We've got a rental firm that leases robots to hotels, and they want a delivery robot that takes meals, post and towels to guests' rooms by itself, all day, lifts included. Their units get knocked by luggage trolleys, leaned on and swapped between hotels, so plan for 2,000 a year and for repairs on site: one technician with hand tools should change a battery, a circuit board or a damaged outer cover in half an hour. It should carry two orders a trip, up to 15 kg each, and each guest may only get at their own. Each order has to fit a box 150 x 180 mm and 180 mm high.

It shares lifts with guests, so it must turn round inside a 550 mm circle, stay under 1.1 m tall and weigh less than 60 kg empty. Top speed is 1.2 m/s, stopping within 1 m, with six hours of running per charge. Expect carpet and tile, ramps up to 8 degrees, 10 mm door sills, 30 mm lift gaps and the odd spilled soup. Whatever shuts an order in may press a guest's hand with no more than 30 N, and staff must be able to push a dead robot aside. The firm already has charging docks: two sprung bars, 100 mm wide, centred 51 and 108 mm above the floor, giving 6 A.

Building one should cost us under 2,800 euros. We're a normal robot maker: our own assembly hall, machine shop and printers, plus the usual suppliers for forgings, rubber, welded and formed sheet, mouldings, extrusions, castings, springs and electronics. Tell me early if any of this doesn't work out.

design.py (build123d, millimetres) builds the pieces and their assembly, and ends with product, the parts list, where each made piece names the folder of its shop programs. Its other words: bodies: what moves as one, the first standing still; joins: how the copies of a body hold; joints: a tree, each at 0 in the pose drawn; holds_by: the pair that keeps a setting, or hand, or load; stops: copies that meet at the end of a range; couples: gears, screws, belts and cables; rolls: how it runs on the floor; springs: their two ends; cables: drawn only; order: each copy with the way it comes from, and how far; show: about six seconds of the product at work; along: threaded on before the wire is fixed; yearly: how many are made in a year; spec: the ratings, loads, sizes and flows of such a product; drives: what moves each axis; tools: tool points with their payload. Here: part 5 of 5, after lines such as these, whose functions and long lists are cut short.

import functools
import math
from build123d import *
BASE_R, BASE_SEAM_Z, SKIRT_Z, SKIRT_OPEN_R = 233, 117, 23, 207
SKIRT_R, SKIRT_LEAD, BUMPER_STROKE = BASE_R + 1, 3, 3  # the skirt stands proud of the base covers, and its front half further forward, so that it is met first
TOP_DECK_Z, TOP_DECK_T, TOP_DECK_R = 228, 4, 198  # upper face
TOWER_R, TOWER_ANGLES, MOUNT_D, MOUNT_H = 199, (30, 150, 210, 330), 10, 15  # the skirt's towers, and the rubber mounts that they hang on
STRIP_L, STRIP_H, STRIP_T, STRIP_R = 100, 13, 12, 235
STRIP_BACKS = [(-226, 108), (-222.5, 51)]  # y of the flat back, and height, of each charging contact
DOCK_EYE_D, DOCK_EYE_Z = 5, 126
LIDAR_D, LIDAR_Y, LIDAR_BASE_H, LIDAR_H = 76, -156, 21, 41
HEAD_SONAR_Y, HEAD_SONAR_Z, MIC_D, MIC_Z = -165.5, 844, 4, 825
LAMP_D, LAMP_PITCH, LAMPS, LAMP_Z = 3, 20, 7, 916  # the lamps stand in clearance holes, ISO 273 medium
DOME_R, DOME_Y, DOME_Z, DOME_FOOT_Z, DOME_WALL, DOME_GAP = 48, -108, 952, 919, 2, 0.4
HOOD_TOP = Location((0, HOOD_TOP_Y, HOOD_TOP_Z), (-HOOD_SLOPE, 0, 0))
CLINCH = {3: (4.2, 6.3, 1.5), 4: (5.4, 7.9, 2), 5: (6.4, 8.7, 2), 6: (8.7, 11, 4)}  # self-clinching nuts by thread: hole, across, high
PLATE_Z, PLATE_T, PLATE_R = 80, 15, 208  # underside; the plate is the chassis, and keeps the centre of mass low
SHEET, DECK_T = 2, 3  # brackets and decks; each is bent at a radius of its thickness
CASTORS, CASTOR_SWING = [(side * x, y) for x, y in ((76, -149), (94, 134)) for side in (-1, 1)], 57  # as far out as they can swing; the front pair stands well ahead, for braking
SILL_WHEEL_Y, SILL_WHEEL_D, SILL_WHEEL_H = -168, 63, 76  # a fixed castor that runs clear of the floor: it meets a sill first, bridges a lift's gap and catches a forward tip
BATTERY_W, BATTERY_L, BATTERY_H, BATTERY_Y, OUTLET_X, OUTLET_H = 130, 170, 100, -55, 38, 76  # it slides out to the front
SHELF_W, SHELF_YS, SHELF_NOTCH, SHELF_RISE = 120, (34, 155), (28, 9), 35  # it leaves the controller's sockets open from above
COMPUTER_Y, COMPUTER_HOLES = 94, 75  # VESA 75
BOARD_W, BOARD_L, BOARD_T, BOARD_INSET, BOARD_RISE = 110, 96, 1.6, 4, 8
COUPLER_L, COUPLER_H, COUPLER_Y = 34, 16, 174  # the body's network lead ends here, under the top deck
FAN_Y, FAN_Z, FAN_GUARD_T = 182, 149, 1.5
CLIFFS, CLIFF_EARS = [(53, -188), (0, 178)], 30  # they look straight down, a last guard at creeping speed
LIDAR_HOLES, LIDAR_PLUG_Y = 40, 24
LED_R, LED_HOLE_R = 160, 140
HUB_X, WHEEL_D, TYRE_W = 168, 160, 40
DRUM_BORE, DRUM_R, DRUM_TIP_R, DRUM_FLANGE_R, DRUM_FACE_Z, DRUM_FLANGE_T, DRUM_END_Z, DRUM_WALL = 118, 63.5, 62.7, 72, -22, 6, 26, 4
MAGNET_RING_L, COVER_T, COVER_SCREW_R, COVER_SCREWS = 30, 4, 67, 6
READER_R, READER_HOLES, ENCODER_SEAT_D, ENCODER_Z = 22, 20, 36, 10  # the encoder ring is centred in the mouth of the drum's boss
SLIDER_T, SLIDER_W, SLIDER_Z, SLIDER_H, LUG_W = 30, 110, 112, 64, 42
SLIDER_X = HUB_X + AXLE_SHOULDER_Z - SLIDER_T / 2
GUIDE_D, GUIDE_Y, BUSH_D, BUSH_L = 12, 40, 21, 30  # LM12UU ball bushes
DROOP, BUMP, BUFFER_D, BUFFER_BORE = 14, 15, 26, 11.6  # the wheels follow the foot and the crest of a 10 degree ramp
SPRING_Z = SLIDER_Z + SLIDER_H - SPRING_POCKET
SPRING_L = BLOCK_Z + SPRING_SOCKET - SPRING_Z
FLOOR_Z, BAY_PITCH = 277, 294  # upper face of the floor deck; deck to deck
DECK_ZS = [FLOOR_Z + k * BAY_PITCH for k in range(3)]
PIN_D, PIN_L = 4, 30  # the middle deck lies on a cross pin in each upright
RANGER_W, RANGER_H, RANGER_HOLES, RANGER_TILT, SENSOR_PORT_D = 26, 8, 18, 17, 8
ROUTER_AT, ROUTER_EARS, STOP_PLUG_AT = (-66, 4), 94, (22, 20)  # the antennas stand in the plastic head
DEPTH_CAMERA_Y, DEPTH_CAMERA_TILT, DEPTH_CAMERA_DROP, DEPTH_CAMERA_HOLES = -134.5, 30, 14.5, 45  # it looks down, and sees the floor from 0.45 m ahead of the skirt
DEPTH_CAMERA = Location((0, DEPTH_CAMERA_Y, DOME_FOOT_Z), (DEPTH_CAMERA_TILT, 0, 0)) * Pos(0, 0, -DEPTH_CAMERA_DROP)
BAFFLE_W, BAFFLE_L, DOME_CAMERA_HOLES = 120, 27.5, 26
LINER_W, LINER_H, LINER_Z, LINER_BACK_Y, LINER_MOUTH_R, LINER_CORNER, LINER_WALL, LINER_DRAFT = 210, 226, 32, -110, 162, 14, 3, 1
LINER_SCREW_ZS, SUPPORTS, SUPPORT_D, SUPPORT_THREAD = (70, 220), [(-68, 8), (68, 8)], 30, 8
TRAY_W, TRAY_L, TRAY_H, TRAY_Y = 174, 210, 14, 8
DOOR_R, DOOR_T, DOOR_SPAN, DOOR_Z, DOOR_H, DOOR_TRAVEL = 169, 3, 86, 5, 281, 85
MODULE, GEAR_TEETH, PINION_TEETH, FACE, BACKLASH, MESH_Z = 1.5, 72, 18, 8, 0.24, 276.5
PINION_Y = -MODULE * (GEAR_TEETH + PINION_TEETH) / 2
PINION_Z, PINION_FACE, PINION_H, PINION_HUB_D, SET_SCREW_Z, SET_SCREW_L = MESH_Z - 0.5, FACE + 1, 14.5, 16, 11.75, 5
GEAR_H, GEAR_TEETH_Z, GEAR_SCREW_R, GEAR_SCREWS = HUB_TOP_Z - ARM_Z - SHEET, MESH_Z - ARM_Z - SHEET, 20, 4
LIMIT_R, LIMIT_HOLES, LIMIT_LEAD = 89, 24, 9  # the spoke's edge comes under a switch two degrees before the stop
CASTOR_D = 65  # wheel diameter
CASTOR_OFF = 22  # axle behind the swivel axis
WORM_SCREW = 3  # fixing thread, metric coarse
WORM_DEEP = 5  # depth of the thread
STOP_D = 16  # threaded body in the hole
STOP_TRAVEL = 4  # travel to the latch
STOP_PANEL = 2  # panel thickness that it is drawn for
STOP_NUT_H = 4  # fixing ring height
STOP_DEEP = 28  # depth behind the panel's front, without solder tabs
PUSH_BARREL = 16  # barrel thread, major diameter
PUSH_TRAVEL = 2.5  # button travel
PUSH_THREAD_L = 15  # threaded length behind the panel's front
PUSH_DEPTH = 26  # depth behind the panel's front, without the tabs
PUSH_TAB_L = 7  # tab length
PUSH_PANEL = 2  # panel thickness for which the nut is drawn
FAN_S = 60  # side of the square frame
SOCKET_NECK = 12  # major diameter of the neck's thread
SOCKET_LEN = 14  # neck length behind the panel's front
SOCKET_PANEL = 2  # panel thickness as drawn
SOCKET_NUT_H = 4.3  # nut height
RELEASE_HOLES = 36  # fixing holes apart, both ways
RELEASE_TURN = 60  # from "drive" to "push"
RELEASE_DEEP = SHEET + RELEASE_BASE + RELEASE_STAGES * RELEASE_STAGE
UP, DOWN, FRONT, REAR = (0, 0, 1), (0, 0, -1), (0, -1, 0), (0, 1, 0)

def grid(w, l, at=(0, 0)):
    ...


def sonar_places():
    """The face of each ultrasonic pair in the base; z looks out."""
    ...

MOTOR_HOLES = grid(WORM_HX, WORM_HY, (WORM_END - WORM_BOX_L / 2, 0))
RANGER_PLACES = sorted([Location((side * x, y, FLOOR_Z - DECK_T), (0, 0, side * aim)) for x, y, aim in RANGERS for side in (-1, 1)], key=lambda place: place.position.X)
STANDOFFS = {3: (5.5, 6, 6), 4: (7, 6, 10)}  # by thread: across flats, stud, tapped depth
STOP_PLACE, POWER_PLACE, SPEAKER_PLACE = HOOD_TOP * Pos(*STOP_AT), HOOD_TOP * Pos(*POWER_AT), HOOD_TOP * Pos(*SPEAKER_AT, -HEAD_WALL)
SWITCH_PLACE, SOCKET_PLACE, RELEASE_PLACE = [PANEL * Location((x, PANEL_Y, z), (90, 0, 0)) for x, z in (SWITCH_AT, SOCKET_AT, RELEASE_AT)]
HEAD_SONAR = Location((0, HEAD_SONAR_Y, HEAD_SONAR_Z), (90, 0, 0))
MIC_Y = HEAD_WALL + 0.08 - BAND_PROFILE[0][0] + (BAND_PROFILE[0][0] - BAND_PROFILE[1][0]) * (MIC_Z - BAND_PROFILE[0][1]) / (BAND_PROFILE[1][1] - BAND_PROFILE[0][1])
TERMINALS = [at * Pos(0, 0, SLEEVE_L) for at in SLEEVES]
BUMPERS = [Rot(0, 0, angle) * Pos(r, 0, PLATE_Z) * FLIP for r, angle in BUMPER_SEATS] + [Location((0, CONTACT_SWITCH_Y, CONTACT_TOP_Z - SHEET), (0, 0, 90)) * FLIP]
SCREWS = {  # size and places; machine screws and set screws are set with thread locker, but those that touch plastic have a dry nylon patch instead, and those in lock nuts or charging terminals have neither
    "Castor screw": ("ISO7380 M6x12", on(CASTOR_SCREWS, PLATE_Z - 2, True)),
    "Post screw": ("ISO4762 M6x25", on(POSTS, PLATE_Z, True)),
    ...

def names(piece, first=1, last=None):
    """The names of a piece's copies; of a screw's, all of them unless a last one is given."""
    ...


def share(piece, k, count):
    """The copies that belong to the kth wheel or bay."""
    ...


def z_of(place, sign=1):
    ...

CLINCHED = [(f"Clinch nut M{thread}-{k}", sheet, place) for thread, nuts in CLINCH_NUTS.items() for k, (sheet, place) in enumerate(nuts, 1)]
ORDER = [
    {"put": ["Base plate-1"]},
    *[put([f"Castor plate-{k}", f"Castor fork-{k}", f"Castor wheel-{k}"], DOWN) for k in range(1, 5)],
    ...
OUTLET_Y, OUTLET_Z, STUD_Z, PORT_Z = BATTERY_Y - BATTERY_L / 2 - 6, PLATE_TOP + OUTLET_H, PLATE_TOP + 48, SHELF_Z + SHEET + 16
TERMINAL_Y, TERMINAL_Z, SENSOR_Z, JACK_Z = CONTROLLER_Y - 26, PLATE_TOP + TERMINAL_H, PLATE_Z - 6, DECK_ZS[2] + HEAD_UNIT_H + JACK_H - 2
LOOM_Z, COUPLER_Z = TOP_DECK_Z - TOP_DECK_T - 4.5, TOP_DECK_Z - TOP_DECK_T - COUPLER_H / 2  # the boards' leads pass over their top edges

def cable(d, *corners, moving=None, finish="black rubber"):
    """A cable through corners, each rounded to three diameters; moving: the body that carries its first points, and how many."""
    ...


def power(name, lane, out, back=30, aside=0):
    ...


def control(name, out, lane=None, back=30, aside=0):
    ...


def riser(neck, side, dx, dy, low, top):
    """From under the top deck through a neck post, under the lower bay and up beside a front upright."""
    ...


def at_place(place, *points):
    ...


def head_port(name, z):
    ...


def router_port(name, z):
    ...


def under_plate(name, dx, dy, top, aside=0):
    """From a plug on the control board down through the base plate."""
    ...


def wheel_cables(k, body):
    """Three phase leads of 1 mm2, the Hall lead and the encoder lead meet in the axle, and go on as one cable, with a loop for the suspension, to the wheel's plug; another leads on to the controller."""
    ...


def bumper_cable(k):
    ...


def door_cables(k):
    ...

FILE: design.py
# Supply rails
#   25.2 V traction: battery (30 A fuse, 40 A management board) - contactor - motor controller - release switch in two phases of each - two hub motors, 5.5 A rated and 14 A peak each
#   25.2 V auxiliary: battery - power board (10 A fuse, shunt) - main switch - both converters, and behind a 2.5 A fuse the stop button - contactor coil 0.16 A and door boards, 0.6 A each
#   charging: contact strips or the socket behind the hatch, 6 A each - blocking diodes - shunt and fuse - battery, 29.4 V when full; it joins ahead of the main switch, so that the robot charges switched off
#   12 V, 5 A: converter on the power board - computer 2 A; behind a 3 A fuse head computer 1 A, router 0.5 A, fan 0.13 A
#   5 V: 3 A converter and 2 A fuse on the power board - control board (3.3 V logic), light strip 0.7 A, ultrasonic pairs, floor rangers, cliff sensors, docking receiver; lidar, cameras and screen from their computer's USB
# Drivers and inputs
#   hub motors with Hall sensors and encoders: motor controller, by one cable through each axle and its plug; CAN and enable from the control board; it speeds up at 0.6 m/s2 and brakes at 1.2 m/s2, but descends marked ramps at 0.6 m/s at most and brakes there at 0.4 m/s2
#   no parking brake: the live controller holds the wheels; without supply its relays short the phases, which lets it only creep on a ramp; the release switch behind the hatch opens them, and staff push it freely
#   door motors and their proximity switches: a door board on the deck above each bay, with optocouplers, by a loom from the control board, which reads each motor's current; a rise in mid travel reverses the door
#   stop button: one contact drops the doors' supply and the controller's enable, on which it brakes under power; the other is the only supply of the relay that holds the contactor, and a timer drops it after 1.6 s
#   the contactor's mirror contact, the volts on the strips, the socket and the battery, and the battery's current: control board, by its link from the power board; a plug in the socket holds the enable low
#   four bumper switches (normally closed), cliff sensors, and by RS485 the floor rangers and the base's ultrasonic pairs: control board, which stops the drives itself
#   it also stops them after 0.2 s without an answer on RS485, or without the computer's report that lidar, depth camera and upper ultrasonic pair deliver
#   lidar, control board and router: computer; screen, cameras, speaker, microphone, lamps, upper ultrasonic pair and power button: head computer, which hangs on the router
# Each sheathed cable holds all the cores of its plug; plug housings and cable ties are left undrawn
SONARS, STOP_PLUG_Z, PORT_YS = sonar_places(), DECK_ZS[2] + 6.5, (COMPUTER_Y, COMPUTER_Y + 24)
CABLES = [
    cable(6, (OUTLET_X, OUTLET_Y, OUTLET_Z), (OUTLET_X, -172, OUTLET_Z), (96, -160, OUTLET_Z), (132, -128, OUTLET_Z), (132, -128, STUD_Z), finish="red plastic"),  # battery to contactor
    cable(6, (132, -112, STUD_Z), (132, -112, 173), (82.5, -70, 149), (82.5, 8, 142), (82.5, 40, TERMINAL_Z), (82.5, TERMINAL_Y, TERMINAL_Z), finish="red plastic"),  # contactor to controller
    cable(6, (-OUTLET_X, OUTLET_Y, OUTLET_Z - 4), (-OUTLET_X, -170, OUTLET_Z - 4), (-82.5, -166, 150), (-82.5, 8, 142), (-82.5, 40, TERMINAL_Z), (-82.5, TERMINAL_Y, TERMINAL_Z),
          finish="black plastic"),  # return from the controller
    # two phases of each motor go to the release switch and back
    cable(7, (-73, TERMINAL_Y, TERMINAL_Z), (-73, 46, TERMINAL_Z), (-73, 46, 158), (-92, 0, 158), (-92, -60, 158), *at_place(RELEASE_PLACE, (0, -6, -RELEASE_DEEP - 22), (0, -6, -RELEASE_DEEP)), finish="orange plastic"),
    cable(7, (73, TERMINAL_Y, TERMINAL_Z), (73, 46, TERMINAL_Z), (73, 46, 178), (-66, 50, 176), (-92, 6, 170), (-92, -60, 170), *at_place(RELEASE_PLACE, (0, 6, -RELEASE_DEEP - 22), (0, 6, -RELEASE_DEEP)),
          finish="orange plastic"),
    cable(5, (11 - OUTLET_X, OUTLET_Y, OUTLET_Z), (11 - OUTLET_X, -166, OUTLET_Z), (11 - OUTLET_X, -166, 209), (-85, -70, 209), (-85, 50, 209), *power("battery", -44, 26)[::-1]),  # two cores
    cable(3, *at_place(TERMINALS[0], (16, 0, 2.4), (26, 0, 2.4)), (-30, -190, 134), (-71.5, -148, 136), (-71.5, -130, 199), (-78, 44, 199), *power("dock", -38.5, 20, aside=-2)[::-1], finish="red plastic"),
    cable(3, *at_place(TERMINALS[1], (16, 0, 2.4), (28, 0, 2.4)), (-32, -214, 100), (-32, -214, 126), (-76, -152, 130), (-76, -128, 195), (-73, 44, 196), *power("dock", -34.5, 31, aside=2)[::-1]),
    cable(4, *at_place(SOCKET_PLACE, (0, 0, -18.5), (0, 0, -48)), (-106, -72, 190), (-94.5, -66, LOOM_Z), (-94.5, 56, LOOM_Z), *power("charger", -29.5, 35)[::-1]),
    cable(5, *at_place(SWITCH_PLACE, (3.5, 0, -20), (3.5, 0, -45)), (-100, -92, 216), (-88, -56, 217), (-88, 56, 217), *power("main switch", -23, 26)[::-1], finish="red plastic"),
    cable(3.5, *power("contactor", 15, 22), (-30, 56, LOOM_Z), (72, 30, LOOM_Z), (80, 0, 199), (88, -100, 199), (141, -120, 177), (141, -120, STUD_Z - 6)),  # coil and mirror contact
    cable(4, *power("stop", 2, 22), (-58, 60, 208), *riser(1, 0, 2.3, -3.6, 208, 899), (-19, -50, 899), (-19, -8, 890), (-19, STOP_PLUG_AT[1], STOP_PLUG_Z), (STOP_PLUG_AT[0] - 18, STOP_PLUG_AT[1], STOP_PLUG_Z),
          finish="yellow plastic"),
    cable(4, *power("head", -16.5, 40), (-66, 60, 207), *riser(1, 0, -2.3, -3.6, 208, 904), (-10, -60, 904), *head_port("supply", 904)),
    cable(3, *power("router", -12, 31), (-60, 66, 215), *riser(1, 0, -5.6, 2, 211, 902), *router_port("supply", 902)),
    cable(4, *power("computer", -7, 27, 26), (-89, 111, PORT_Z), (-62, PORT_YS[1], PORT_Z)),
    cable(5, *power("control", 37, 26, 44), *control("supply", 26, 39.5, 44)[::-1]),
    cable(2.5, *power("fan", -2.5, 19, 22), (-76, 112, 190), (-30, 150, 188), (0, 166, 200), (0, FAN_Y + 0.6, 200), (0, FAN_Y + 0.6, FAN_Z + FAN_S / 2 + 12)),
    cable(4, (0, LIDAR_Y + LIDAR_PLUG_Y, TOP_DECK_Z - TOP_DECK_T - 1), (0, LIDAR_Y + LIDAR_PLUG_Y, 208), (-40, -90, 208), (-40, 44, 208), (-56, 66, 190), (-78, PORT_YS[0], 186), (-78, PORT_YS[0], PORT_Z),
          (-62, PORT_YS[0], PORT_Z), finish="grey plastic"),
    cable(6, (62, PORT_YS[0], PORT_Z), (82, PORT_YS[0], PORT_Z), (82, PORT_YS[0], 188), (38, 132, 188), (38, COUPLER_Y, COUPLER_Z), (COUPLER_L / 2, COUPLER_Y, COUPLER_Z), finish="grey plastic"),  # computer to coupler
    cable(6, (-COUPLER_L / 2, COUPLER_Y, COUPLER_Z), (-38, COUPLER_Y, COUPLER_Z), (-38, 125, 203), *riser(0, 0, 1, 3, 203, 909.5), *router_port("computer", 909.5), finish="grey plastic"),  # coupler to router
    cable(4, *router_port("network", 905)[::-1], *head_port("network", 905), finish="blue plastic"),
    cable(4, (62, PORT_YS[1], PORT_Z), (78, PORT_YS[1], PORT_Z), (78, PORT_YS[1], 180), *control("computer", 22, 29.5, 24)[::-1], finish="grey plastic"),
    cable(4, *control("drives", 23, 8, 24), (84, 112, 190), (84, 112, TERMINAL_Z + 7), finish="blue plastic"),
    cable(2, *control("light", 16, back=24), (0, LED_HOLE_R, 212), (0, LED_HOLE_R, 236), (0, LED_R + 2, 236), (0, LED_R + 2, TOP_DECK_Z + 1)),
    cable(2.5, *under_plate("rear cliff", 0, 2, 190), (0, CLIFFS[1][1] - 7, SENSOR_Z)),
    cable(2, (4, CLIFFS[1][1] - 7, SENSOR_Z), (4, 158, SENSOR_Z), *at_place(BUMPERS[2], (-25, 0, 6), (-12, 0, 6)), finish="yellow plastic"),  # the rear switch's two cores go on from that sensor's plug
    cable(2.5, *under_plate("front cliff", 0, -2, 200), (0, -100, SENSOR_Z), (38, -112, SENSOR_Z), (38, -168, SENSOR_Z), (CLIFFS[0][0], CLIFFS[0][1] + 7, SENSOR_Z)),
    bumper_cable(1), bumper_cable(2),
    cable(2.5, *control("contacts", 17.5), (89, 52, 212), (82, -140, 207), (76, -150, 136), (38, -150, 122), (34, -166, 104), (28, -200, 104), *at_place(BUMPERS[-1], (-25, 0, 6), (-12, 0, 6)), finish="yellow plastic"),
    cable(2.5, *control("dock eye", 17.5), (95, 54, 212), (92, -148, 204), (70, -190, 157), (0, -204, DOCK_EYE_Z), (0, 13.3 - BASE_R, DOCK_EYE_Z)),
    cable(3, *control("sonar", 19), (86, 54, 217), (92, -120, 217), *at_place(SONARS[2], (10, 0, -34), (10, 0, -13))),  # RS485, from pair to pair
    *[cable(3, *at_place(SONARS[k + 1], (-10, 0, -13), (-10, 0, -32)), *at_place(SONARS[k], (10, 0, -32), (10, 0, -13))) for k in (0, 1)],
    cable(2.5, *control("rangers", 17.5), (72, 60, 213), *riser(2, 1, 0, 3, 213, 0)[:2], (98, -70, FLOOR_Z + 21), *at_place(RANGER_PLACES[-1], (1.4, 0, 20), (1.4, 0, DECK_T + 1))),  # RS485, from ranger to ranger
    *[cable(2.5, *at_place(right, (-1.4, 0, DECK_T + 1), (-1.4, 0, 13)), *at_place(left, (1.4, 0, 13), (1.4, 0, DECK_T + 1))) for left, right in zip(RANGER_PLACES, RANGER_PLACES[1:])],
    *wheel_cables(1, "left slider"), *wheel_cables(2, "right slider"), *door_cables(1), *door_cables(2),
    cable(3, (0, DOME_Y + 8, DOME_FOOT_Z), (0, DOME_Y + 8, 906), *head_port("dome camera", 906)),
    cable(3, *at_place(DEPTH_CAMERA, (45, -8, 0), (68, -8, 0)), (66, -108, 901), (14, -60, 901), *head_port("depth camera", 901)),
    cable(2.5, *at_place(HEAD_SONAR, (0, 0, -13), (0, 0, -23)), (0, -142.5, 870.5), (22, -102, 870.5), (22, -102, 897), (44, -40, 899), *head_port("sonar", 899)),
    cable(1.6, (0, MIC_Y + 2.7, MIC_Z), (0, -146, MIC_Z), (14, -146, MIC_Z + 10), (14, -146, 870.5), (14, -94, 870.5), (14, -94, 896), (21, 70, 897), *head_port("microphone", 897)),
    cable(2, (-62, -146, LAMP_Z - 1), (-67, -132, 910), (-58, -84, 908), (6, 0, 909), (6, 70, 909), *head_port("lamps", 909)),
    # the hood's leads have service loops: it is held beside the head while they are plugged in
    cable(4, *at_place(HOOD_TOP, (29, 20, -9), (29, 20, -27)), (29, -20, 942), (29, -20, 914), *head_port("screen", 914), finish="grey plastic"),
    cable(2.5, *at_place(SPEAKER_PLACE, (0, -12.4, -4.3), (0, -12.4, -22)), (-30, -20, 938), (-30, -20, 917), *head_port("speaker", 917)),
    cable(3, *at_place(POWER_PLACE, (0, 0, -PUSH_DEPTH - PUSH_TAB_L), (0, 0, -44)), (60, -10, 919), (38, -10, 905), (52, 64, 903), *head_port("power button", 903)),
    cable(4, *at_place(STOP_PLACE, (0, 0, -STOP_DEEP), (0, 0, -44)), (8, -16, 921), (78, -16, 912), (78, STOP_PLUG_AT[1], 890), (62, STOP_PLUG_AT[1], STOP_PLUG_Z), (STOP_PLUG_AT[0] + 18, STOP_PLUG_AT[1], STOP_PLUG_Z),
          finish="yellow plastic"),
]

WHITE, BLACK, ZINC = "#f2f0e9 plastic", "#121212 plastic", "zinc steel"
MADE = {
    "Skirt": ("ABS", WHITE), "Base front": ("ABS", WHITE), "Base rear": ("ABS", WHITE), "Hatch": ("ABS", WHITE), "Contact carrier": ("PC-ABS V0", WHITE), "Contact strip": ("brass C360", "nickel"),
    "Light ring": ("PC", "#2c1cff opal plastic"), "Front shell": ("ABS", WHITE), "Rear shell": ("ABS", WHITE), "Hood": ("ABS", WHITE), "Head band": ("PC", BLACK),
    "Window": ("PC", "#24292b clear"), "Dome": ("PC", "#2c2925 clear"), "Camera bracket": ("steel DC01", "black paint"),
    "Base plate": ("mild steel S235", "dark grey paint"), "Top deck": ("mild steel S235", "dark grey paint"), "Chassis post": ("aluminium 6061-T6", "aluminium"),
    "Guide": ("hardened shaft steel", "steel"), "Slider": ("aluminium 6061-T6", "aluminium"), "Upper block": ("aluminium 6061-T6", "aluminium"), "Spring": ("spring steel", "blackened steel"),
    "Stop washer": ("rubber NBR", "black rubber"), "Stop sleeve": ("foam", "#d9c58a rubber"), "Axle": ("steel C45", "blackened steel"), "Drum": ("aluminium A380", "aluminium"),
    "Motor cover": ("aluminium A380", "aluminium"), "Tyre": ("rubber NR", "black rubber"), "Battery guard": ("steel DC01", ZINC), "Shelf": ("steel DC01", ZINC),
    "Axle clamp": ("mild steel S235", ZINC), "Battery stop": ("steel DC01", ZINC),
    "Contact bracket": ("steel DC01", ZINC), "Service panel": ("steel DC01", ZINC), "Fan bracket": ("steel DC01", ZINC), "Board bracket": ("steel DC01", ZINC), "Sill": ("ABS", "light grey plastic"),
    "Power board": ("FR4", "green"), "Control board": ("FR4", "green"), "Door board": ("FR4", "green"),
    "Neck post": ("aluminium 6063-T6", "black anodised aluminium"), "Upright": ("aluminium 6063-T6", "aluminium"), "Floor deck": ("mild steel S235", "dark grey paint"),
    "Middle deck": ("mild steel S235", "dark grey paint"), "Head deck": ("mild steel S235", "dark grey paint"), "Liner": ("ABS", "light grey plastic"), "Tray": ("PP", "grey plastic"), "Track": ("acetal (POM)", BLACK), "Door": ("ABS", WHITE),
    "Door arm": ("steel DC01", ZINC), "Door gear": ("PA6-GF30", BLACK), "Pinion": ("free-cutting steel 11SMnPb30", "blackened steel"), "Pivot": ("free-cutting steel 11SMnPb30", "blackened steel"),
}


def bought(name, material, finish, grams, threads=()):
    return {"bought": name, "material": material, "finish": finish, "grams": grams, **({"threads": list(threads)} if threads else {})}


def thread(d, start, end, male=False, pitch=None):
    return {"male": male, "d": d, "pitch": pitch or {3: 0.5, 4: 0.7, 5: 0.8, 6: 1, 8: 1.25}[d], "from": list(start), "to": list(end)}


def tapped(d, points, z, depth):
    return [thread(d, (x, y, z), (x, y, z + depth)) for x, y in points]


def standoff(d, length, grams):
    flats, stud, deep = STANDOFFS[d]
    return bought(f"male-female hexagon standoff M{d} x {length}, brass", "brass", "brass", grams, [thread(d, (0, 0, 0), (0, 0, -stud), True), *tapped(d, [(0, 0)], length, -deep)])


CASTOR = "swivel castor, top plate 60 x 60, 65 x 22 rubber, 50 kg"
HUB_KIT = "frameless outer-rotor hub motor 105 x 26, 24 V 100 W, 6.5 N m rated, 16 N m peak, Hall sensors"
ENCODER = "magnetic encoder ring and reader 42, 4096 steps, 5 V"
LIDAR = "360 degree scanning lidar 76 x 41 with brushless motor, 10 Hz, 5 V 2.5 W"
DOOR_MOTOR = "worm gear motor 24 V 30 rpm, 0.5 N m, 46 x 32, shaft 6 mm"
STOP = "emergency stop button 16 mm, 30 mm head, twist release, 2 NC"
PUSH = "panel push button 16 mm, momentary, flush, 3 A"
FAN = "axial fan 60 x 60 x 15, 12 V, 28 m3/h"
SOCKET = "DC barrel socket with switch contact, panel 5.5 x 2.5, M12, 30 V 7.5 A"
FIXED_CASTOR = "fixed castor, top plate 60 x 60, 63 x 22 rubber, 76 high, 50 kg"
RELEASE = "four-pole on-off cam switch, 16 A, with a front plate 48 x 48"
SPEAKER = "small loudspeaker 40 x 5.5, 8 ohm, 1 W"
BOUGHT = {
    "Castor plate": bought(CASTOR, "steel", ZINC, 86), "Castor fork": bought(CASTOR, "steel", ZINC, 100), "Castor wheel": bought(CASTOR, "rubber", "grey", 60),
    "Sill wheel fork": bought(FIXED_CASTOR, "steel", ZINC, 115), "Sill wheel": bought(FIXED_CASTOR, "rubber", "grey", 57),
    "Shaft circlip": {**bought("shaft circlip DIN 471 17 x 1, groove 16.2 x 1.1", "spring steel", "blackened steel", 0.83), "flexible": True},
    "Bore circlip": {**bought("bore circlip DIN 472 35 x 1.5, groove 37 x 1.6", "spring steel", "blackened steel", 3.3), "flexible": True},
    "Release switch": bought(RELEASE, "pa66", "dark grey plastic", 74, tapped(4, grid(RELEASE_HOLES, RELEASE_HOLES), -SHEET, -12)), "Release plate": bought(RELEASE, "pa66", "yellow plastic", 9),
    "Release knob": bought(RELEASE, "pa66", BLACK, 8), "Network coupler": bought("RJ45 coupler on a self-adhesive holder", "plastic", "grey plastic", 9),
    "Wheel plug": bought("keyed in-line plug and socket for a hub motor, 3 poles of 20 A and 8 signals, with a clip for a 16 mm rod", "pa66", BLACK, 24),
    "Bush": bought("linear ball bush 12 x 21 x 30, standard, 410 N", "bearing steel", "steel", 32), "Key": bought("parallel key DIN6885 A 6 x 6 x 14, steel C45", "steel", "steel", 3.6),
    "Stator": bought(HUB_KIT, "steel", "steel", 860, tapped(3, [(READER_R, side * READER_HOLES / 2) for side in (-1, 1)], 2, -4)), "Winding": bought(HUB_KIT, "copper", "copper", 330),
    "Magnet ring": bought(HUB_KIT, "steel", "nickel", 430), "Encoder reader": bought(ENCODER, "plastic", "green plastic", 3), "Encoder ring": bought(ENCODER, "steel", "blackened steel", 9),
    "Drum bearing inner": {"bought": "BEARING 6002"}, "Drum bearing outer": {"bought": "BEARING 6002"}, "Cover bearing inner": {"bought": "BEARING 6003"}, "Cover bearing outer": {"bought": "BEARING 6003"},
    "Door bearing inner": {"bought": "BEARING 6800"}, "Door bearing outer": {"bought": "BEARING 6800"}, "Shaft seal": bought("rotary shaft seal 17 x 30 x 7, type A, nbr", "rubber", "black rubber", 7.4),
    "Port sleeve": bought("silicone cable sleeve 7 x 5.6", "silicone", "white rubber", 0.2), "Plate sleeve": bought("silicone cable sleeve 12 x 10", "silicone", "white rubber", 0.4),
    "Wave washer": {**bought("wave spring washer 18.6 x 15.3 x 0.25, 25 N", "spring steel", "steel", 0.17), "flexible": True},
    **{name: bought("heavy washer DIN7349 M6, 17 x 3, hardened", "steel", ZINC, 4.6) for name in ("Guide washer", "Pivot washer")},
    "Terminal washer": {"bought": "DIN137 M4"}, "Deck pin": {"bought": f"ISO2338 {PIN_D}x{PIN_L}"}, "Door nut": {"bought": "ISO10511 M4"},
    "Hatch magnet": {"bought": "MAGNET 8x3"}, "Set screw": {"bought": f"ISO4026 M3x{SET_SCREW_L}"}, **{f"Clinch nut M{d}": {"bought": f"CLINCH M{d}"} for d in CLINCH},
    "Microphone": bought("wired microphone capsule 6 x 2.7, -42 dB", "aluminium", "black", 0.25),
    "Battery": bought("lithium-ion battery pack 25.2 V 26 Ah with protection board, thermistor and 30 A fuse", "plastic", "#1f5fb0 plastic", 4600),
    "Battery pad": bought("self-adhesive EPDM foam pad 110 x 30", "foam", "black rubber", 2), "Router": bought("4G and Wi-Fi router with two antennas and two network ports, 12 V 5 W", "aluminium", "dark grey paint", 190),
    "Motor controller": bought("two-channel hub servo motor controller 24 V, 2 x 15 A, CAN, with keyed sockets, quick-stop input and normally closed phase-shorting relays", "aluminium", "black anodised aluminium", 480),
    "Contactor": bought("DC contactor 40 A with a normally closed mirror contact, coil 24 V 3.6 W", "plastic", BLACK, 130), "Lower standoff": standoff(4, SHELF_RISE, 14),
    "Board standoff": standoff(3, BOARD_RISE, 1.8),
    "Computer": bought("fanless embedded computer 120 x 100 x 38, 12 V 20 W, VESA 75", "aluminium", "aluminium", 750, tapped(4, grid(COMPUTER_HOLES, COMPUTER_HOLES), 0, 8)),
    "Fan": bought(FAN, "pbt, glass-filled", BLACK, 24.4), "Fan rotor": bought(FAN, "pbt, glass-filled", "dark grey plastic", 16.8), "Fan leads": bought(FAN, "copper wire in pvc", "red plastic", 0.2),
    "Fan guard": bought("wire finger guard for a 60 mm fan", "steel", "nickel", 11), "Main switch": bought("rectangular rocker switch 21 x 15, cut-out 19.2 x 13, 1-pole, 10 A at 30 V DC", "pa66", BLACK, 4),
    "Charge socket": bought(SOCKET, "pa6", BLACK, 2, [thread(SOCKET_NECK, (0, 0, 0), (0, 0, -SOCKET_LEN), True, 1)]), "Socket contacts": bought(SOCKET, "brass, nickel-plated", "nickel", 0.55),
    "Socket nut": bought(SOCKET, "brass", "nickel", 2, [thread(SOCKET_NECK, (0, 0, -SOCKET_PANEL), (0, 0, -SOCKET_PANEL - SOCKET_NUT_H), pitch=1)]),
    "Ring terminal": bought("crimp ring terminal M4, 2.5 mm2", "copper", "tin", 1), "Contact sleeve": bought("spacer 4.3 x 7 x 3, nickel-plated brass", "brass", "nickel", 0.6),
    "Bumper switch": bought("plunger switch, 0.5 mm to trip, 6 mm overtravel, 1 NC", "plastic", BLACK, 12),
    "Skirt mount": bought("rubber buffer mount 10 x 15 M4, stud 6 mm and tapped hole", "rubber", "black rubber", 4, [thread(4, (0, 0, MOUNT_H), (0, 0, MOUNT_H + 6), True), *tapped(4, [(0, 0)], 0, 5)]),
    "Contact mount": bought("soft rubber mount 15 x 15, 9 N a mm in shear, with an M4 stud 10 long and an M4 tapped hole", "rubber", "black rubber", 8, [thread(4, (0, 0, MOUNT_H), (0, 0, MOUNT_H + 10), True), *tapped(4, [(0, 0)], 0, 5)]),
    "Floor ranger": bought("time-of-flight range sensor 2 m, 100 Hz, RS485, 5 V", "plastic", BLACK, 5, tapped(3, [(side * RANGER_HOLES / 2, 0) for side in (-1, 1)], 0, -7)),
    "Stop plug": bought("keyed four-pole in-line plug and socket on a self-adhesive holder, 5 A", "pa66", "yellow plastic", 6),
    "Cliff sensor": bought("infrared cliff sensor 5 V", "plastic", BLACK, 6), "Top deck grommet": bought("nylon snap bushing for a 20 mm hole, 4 mm panel", "PA6", BLACK, 0.8),
    "Grommet": bought("nylon snap bushing for a 20 mm hole, 3 mm panel", "PA6", BLACK, 0.8),
    "Lidar base": bought(LIDAR, "plastic", BLACK, 120, tapped(3, grid(LIDAR_HOLES, LIDAR_HOLES), 0, 6)), "Lidar rotor": bought(LIDAR, "plastic", BLACK, 70),
    "Light strip": bought("self-adhesive blue LED strip 5 V 3.5 W", "plastic", "blue plastic", 20), "Sonar pair": bought("ultrasonic ranging module with two transducers, RS485, 5 V", "aluminium", "#2b2a2c paint", 12),
    "Sonar sleeve": bought("rubber sleeve for an ultrasonic transducer, 16 x 13 x 9", "rubber", "#55545a rubber", 0.7), "Dock receiver": bought("infrared docking receiver 5 V", "plastic", BLACK, 1),
    "Corner bracket": bought("corner bracket for 20 series profile, 28 x 28", "aluminium", "aluminium", 9),
    "Slot nut": bought("T-slot nut with spring ball for 20 series profile, M5, steel", "steel", ZINC, 3, [thread(5, (0, -0.8, 0), (0, -5.4, 0))]),
    "Bay support": bought("rubber buffer mount 30 x 30 M8, two tapped holes", "rubber", "black rubber", 48, tapped(SUPPORT_THREAD, [(0, 0)], 0, SUPPORT_THREAD)),
    "Pivot spacer": bought("spacer ring 10 x 13 x 3, steel", "steel", "steel", 1),
    "Bearing spacer": bought("spacer ring 10 x 13 x 7, steel", "steel", "steel", 2.7), "Door gearbox": bought(DOOR_MOTOR, "zinc alloy", "zinc alloy", 95, tapped(WORM_SCREW, MOTOR_HOLES, 0, -WORM_DEEP)),
    "Door motor": bought(DOOR_MOTOR, "nickel steel", "nickel", 52), "Motor tags": bought(DOOR_MOTOR, "brass", "brass", 0.2), "Motor shaft": bought(DOOR_MOTOR, "steel", "steel", 8.6),
    "Limit switch": bought("inductive proximity switch 18 x 18 x 34, 10 to 30 V, 8 mm, NPN normally open", "plastic", "orange plastic", 25, tapped(3, [(side * LIMIT_HOLES / 2, 0) for side in (-1, 1)], 0, -7)),

    "Head computer": bought("display and camera computer 80 x 70 x 22, 12 V 8 W", "aluminium", "aluminium", 180), "Lamp strip": bought("flexible status strip with seven white LEDs, 5 V 0.3 W", "plastic", "white plastic", 2),
    "Dome camera": bought("wide-angle camera module, USB 5 V", "plastic", BLACK, 70, tapped(3, [(side * DOME_CAMERA_HOLES / 2, 0) for side in (-1, 1)], 0, 7)),
    "Depth camera": bought("stereo depth camera 90 x 25 x 25, USB 5 V", "aluminium", "dark grey paint", 72, [thread(3, (side * DEPTH_CAMERA_HOLES / 2, 0, 0), (side * DEPTH_CAMERA_HOLES / 2, -5, 0)) for side in (-1, 1)]),
    "Screen": bought("7 inch touch screen 165 x 100 with cover glass 178 x 114, 5 V 3 W", "glass", "#10161f plastic", 240), "Speaker": bought(SPEAKER, "zinc steel", ZINC, 10.3),
    "Speaker cone": {**bought(SPEAKER, "polyester film", "black", 0.3), "flexible": True}, "Speaker gasket": bought(SPEAKER, "grey board", "grey", 0.2), "Speaker terminals": bought(SPEAKER, "epoxy board", "green", 0.1),
    "Stop button": bought(STOP, "pa6", "yellow plastic", 5, [thread(STOP_D, (0, 0, -0.5), (0, 0, -9.5), True, 1)]), "Stop button head": bought(STOP, "pa6", "red plastic", 6),
    "Stop button nut": bought(STOP, "pa6", "grey plastic", 1.5, [thread(STOP_D, (0, 0, -STOP_PANEL), (0, 0, -STOP_PANEL - STOP_NUT_H), pitch=1)]), "Stop button contacts": bought(STOP, "pa6", "grey plastic", 5),
    "Power button": bought(PUSH, "stainless steel 304", "stainless steel", 13.7, [thread(PUSH_BARREL, (0, 0, 0), (0, 0, -PUSH_THREAD_L), True, 1)]),
    "Power button cap": bought(PUSH, "stainless steel 304", "stainless steel", 2.3),
    "Power button nut": bought(PUSH, "brass", "nickel", 2.4, [thread(PUSH_BARREL, (0, 0, -PUSH_PANEL), (0, 0, -PUSH_PANEL - 3), pitch=1)]),
}


def pairs(a, b, how, count=2, many=1):
    """Joins of the copies of a to those of b, many to each."""
    return [[copy, f"{b}-{k}", how] for k in range(1, count + 1) for copy in share(a, k, many)]


def hinge(name, on_body, at, axis, **more):
    return {"name": name, "type": "hinge", "on": on_body, "moves": name, "at": list(at), "axis": list(axis), **more}


WHEELS, DOORS = {1: "left", 2: "right"}, {1: "lower", 2: "upper"}  # as the robot sees them
TYRE_X = HUB_X + DRUM_FACE_Z + DRUM_FLANGE_T + TYRE_W / 2
DOOR_RATIO, TOP_SPEED, PAYLOAD = GEAR_TEETH / PINION_TEETH, 1200, 15  # mm a second; kg in each bay

product = {
    "name": "Hotel delivery robot",
    "yearly": 2000,
    "pieces": {**{name: {"folder": name.lower().replace(" ", "_"), "material": material, "finish": finish} for name, (material, finish) in MADE.items()},
               **BOUGHT, **{name: {"bought": size} for name, (size, places) in SCREWS.items()}},
    "bodies": {
        "frame": ["Base plate-1"],
        **{f"{side} slider": [f"{piece}-{k}" for piece in ("Slider", "Axle", "Key", "Stator", "Winding", "Encoder reader", "Drum bearing inner", "Cover bearing inner", "Shaft circlip", "Wave washer", "Axle clamp")]
           + share("Bush", k, 4) + share("Port sleeve", k, 2) + share("Reader screw", k, 2) + share("Clamp screw", k, 2) for k, side in WHEELS.items()},
        **{f"{side} wheel": [f"{piece}-{k}" for piece in ("Drum", "Motor cover", "Tyre", "Magnet ring", "Encoder ring", "Drum bearing outer", "Cover bearing outer", "Bore circlip", "Shaft seal")]
           + share("Cover screw", k, COVER_SCREWS) for k, side in WHEELS.items()},
        **{f"castor {k}": [f"Castor fork-{k}"] for k in range(1, 5)}, **{f"castor wheel {k}": [f"Castor wheel-{k}"] for k in range(1, 5)},
        "lidar": ["Lidar rotor-1"], "stop button": ["Stop button head-1"], "power button": ["Power button cap-1"], "sill wheel": ["Sill wheel-1"], "release": ["Release knob-1"],
        **{f"{level} door": [f"Door-{k}", f"Door arm-{k}", f"Door gear-{k}", *share("Door bearing outer", k, 2), *share("Door screw", k, 3), *share("Door nut", k, 3),
                             *share("Gear screw", k, GEAR_SCREWS)] for k, level in DOORS.items()},
        **{f"{level} pinion": [f"Pinion-{k}", f"Motor shaft-{k}", f"Set screw-{k}"] for k, level in DOORS.items()},
    },
    "joins": [
        *pairs("Bush", "Slider", "glue", many=4), *pairs("Stator", "Axle", "press"), *pairs("Drum bearing outer", "Drum", "press"), *pairs("Cover bearing outer", "Motor cover", "press"),
        *pairs("Port sleeve", "Axle", "press", many=2), *pairs("Shaft seal", "Motor cover", "press"), *pairs("Magnet ring", "Drum", "glue"), *pairs("Encoder ring", "Drum", "glue"), *pairs("Tyre", "Drum", "glue"),
        *pairs("Stop washer", "Guide", "press", 4), *pairs("Stop sleeve", "Guide", "press", 4), *pairs("Battery pad", "Battery", "glue", 1, 2), *pairs("Hatch magnet", "Hatch", "glue", 1, 2),
        *pairs("Hatch magnet", "Service panel", "magnet", 1, 2), *pairs("Sonar sleeve", "Base front", "press", 1, 6), *[[sleeve, "Head band-1", "press"] for sleeve in names("Sonar sleeve", 7, 8)],
        *pairs("Sonar sleeve", "Sonar pair", "press", 4, 2), ["Dock receiver-1", "Base front-1", "glue"], ["Main switch-1", "Service panel-1", "snap"], ["Light strip-1", "Top deck-1", "glue"],
        *pairs("Door bearing outer", "Door gear", "press", many=2), *pairs("Tray", "Liner", "rests"), *[[nut, sheet, "press"] for nut, sheet, place in CLINCHED],
        ["Window-1", "Head band-1", "glue"], ["Lamp strip-1", "Head band-1", "glue"], ["Microphone-1", "Head band-1", "glue"], ["Screen-1", "Hood-1", "glue"], ["Speaker gasket-1", "Hood-1", "glue"],
        *pairs("Deck pin", "Upright", "press", 4), ["Plate sleeve-1", "Base plate-1", "press"], ["Stop plug-1", "Head deck-1", "glue"],
        *pairs("Sill", "Liner", "glue"), ["Network coupler-1", "Top deck-1", "glue"], ["Wheel plug-1", "Chassis post-2", "clamp"], ["Wheel plug-2", "Chassis post-1", "clamp"],
        *pairs("Top deck grommet", "Top deck", "snap", 1, 4), *pairs("Grommet", "Floor deck", "snap", 1, 3),
        *[[copy, f"{deck_name}-1", "snap"] for k, deck_name in ((4, "Middle deck"), (6, "Head deck")) for copy in names("Grommet", k, k + 1)],
    ],
    "joints": [
        *[{"name": f"{side} suspension", "type": "slide", "on": "frame", "moves": f"{side} slider", "at": [(3 - 2 * k) * SLIDER_X, GUIDE_Y, SLIDER_Z], "axis": list(UP), "range": [-DROOP, BUMP]}
          for k, side in WHEELS.items()],
        *[hinge(f"{side} wheel", f"{side} slider", ((3 - 2 * k) * TYRE_X, 0, WHEEL_D / 2), (1, 0, 0)) for k, side in WHEELS.items()],
        *[hinge(f"castor {k}", "frame", (x, y, PLATE_Z - 8), UP) for k, (x, y) in enumerate(CASTORS, 1)],
        *[hinge(f"castor wheel {k}", f"castor {k}", (x, y + CASTOR_OFF, CASTOR_D / 2), (1, 0, 0)) for k, (x, y) in enumerate(CASTORS, 1)],
        hinge("sill wheel", "frame", (0, SILL_WHEEL_Y, PLATE_Z - SILL_WHEEL_H + SILL_WHEEL_D / 2), (1, 0, 0)),
        hinge("release", "frame", RELEASE_PLACE.position, z_of(RELEASE_PLACE, -1), range=[0, RELEASE_TURN], holds_by=["Release knob-1", "Release switch-1"]),
        hinge("lidar", "frame", (0, LIDAR_Y, TOP_DECK_Z + LIDAR_BASE_H), UP),
        *[hinge(f"{level} door", "frame", (0, 0, DECK_ZS[k - 1] + MESH_Z), DOWN, range=[0, DOOR_TRAVEL]) for k, level in DOORS.items()],
        *[hinge(f"{level} pinion", "frame", (0, PINION_Y, DECK_ZS[k]), UP) for k, level in DOORS.items()],
        # the stop button latches and the power button springs back, each inside its own unit
        *[{"name": name, "type": "slide", "on": "frame", "moves": name, "at": list(place.position), "axis": list(z_of(place, -1)), "range": [0, travel], "holds_by": pair} for name, place, travel, pair in
          (("stop button", STOP_PLACE, STOP_TRAVEL, ["Stop button head-1", "Stop button-1"]), ("power button", POWER_PLACE, PUSH_TRAVEL, ["Power button cap-1", "Power button-1"]))],
    ],
    "stops": [{"joint": f"{side} suspension", "at": -DROOP, "between": [f"Slider-{k}", f"Stop washer-{2 * k - 1}"]} for k, side in WHEELS.items()],
    "couples": [{"follows": f"{level} pinion", "drive": f"{level} door", "ratio": DOOR_RATIO, "between": [f"Pinion-{k}", f"Door gear-{k}"]} for k, level in DOORS.items()],
    "springs": [{"copy": f"Spring-{k}", "from": [f"{side} slider", [(3 - 2 * k) * SLIDER_X, 0, SPRING_Z]], "to": ["frame", [(3 - 2 * k) * SLIDER_X, 0, SPRING_Z + SPRING_L]]} for k, side in WHEELS.items()],
    "drives": [
        *[{"joint": f"{side} wheel", "by": [f"Stator-{k}", f"Magnet ring-{k}"], "rated": 6.5, "peak": 16, "speed": round(math.degrees(2 * TOP_SPEED / WHEEL_D))} for k, side in WHEELS.items()],
        {"joint": "lidar", "by": ["Lidar base-1", "Lidar rotor-1"], "rated": 0.01, "peak": 0.02, "speed": 3600},
        *[{"joint": f"{level} door", "by": [f"Door gearbox-{k}", f"Motor shaft-{k}"], "rated": 1.8, "peak": 3.6, "speed": 45} for k, level in DOORS.items()],
    ],
    "rolls": {"along": list(FRONT), "wheels": [[f"{side} wheel", f"Tyre-{k}"] for k, side in WHEELS.items()] + [[f"castor wheel {k}", f"Castor wheel-{k}"] for k in range(1, 5)]},
    "tools": [{"on": f"Tray-{k}", "at": [0, TRAY_Y, DECK_ZS[k - 1] + LINER_Z + 60], "payload_kg": PAYLOAD} for k in DOORS],
    "cables": CABLES,
    "order": ORDER,
    "show": [{"light": True, "seconds": 0.4}, {"move": {"upper door": DOOR_TRAVEL, "lidar": 360}, "seconds": 1}, {"move": {"upper door": 0, "lidar": 720}, "seconds": 1},
             {"move": {"roll": 700, "lidar": 1440}, "seconds": 2}, {"move": {"upper door": DOOR_TRAVEL, "lower door": DOOR_TRAVEL, "lidar": 1800}, "seconds": 1.4},
             {"move": {"upper door": 0, "lower door": 0, "lidar": 2160}, "seconds": 1.2}],
    "spec": {"size": [2 * SKIRT_R, SKIRT_R + STRIP_T - STRIP_BACKS[0][0], DOME_Z + DOME_R], "volts": 25.2, "watts": 90, "run_hours": 6,
             "loads": [{"on": f"Tray-{k}", "newtons": 10 * PAYLOAD, "way": list(DOWN), "at": [0, TRAY_Y, DECK_ZS[k - 1] + LINER_Z + LINER_WALL]} for k in DOORS],
             "grams": 50000},
}
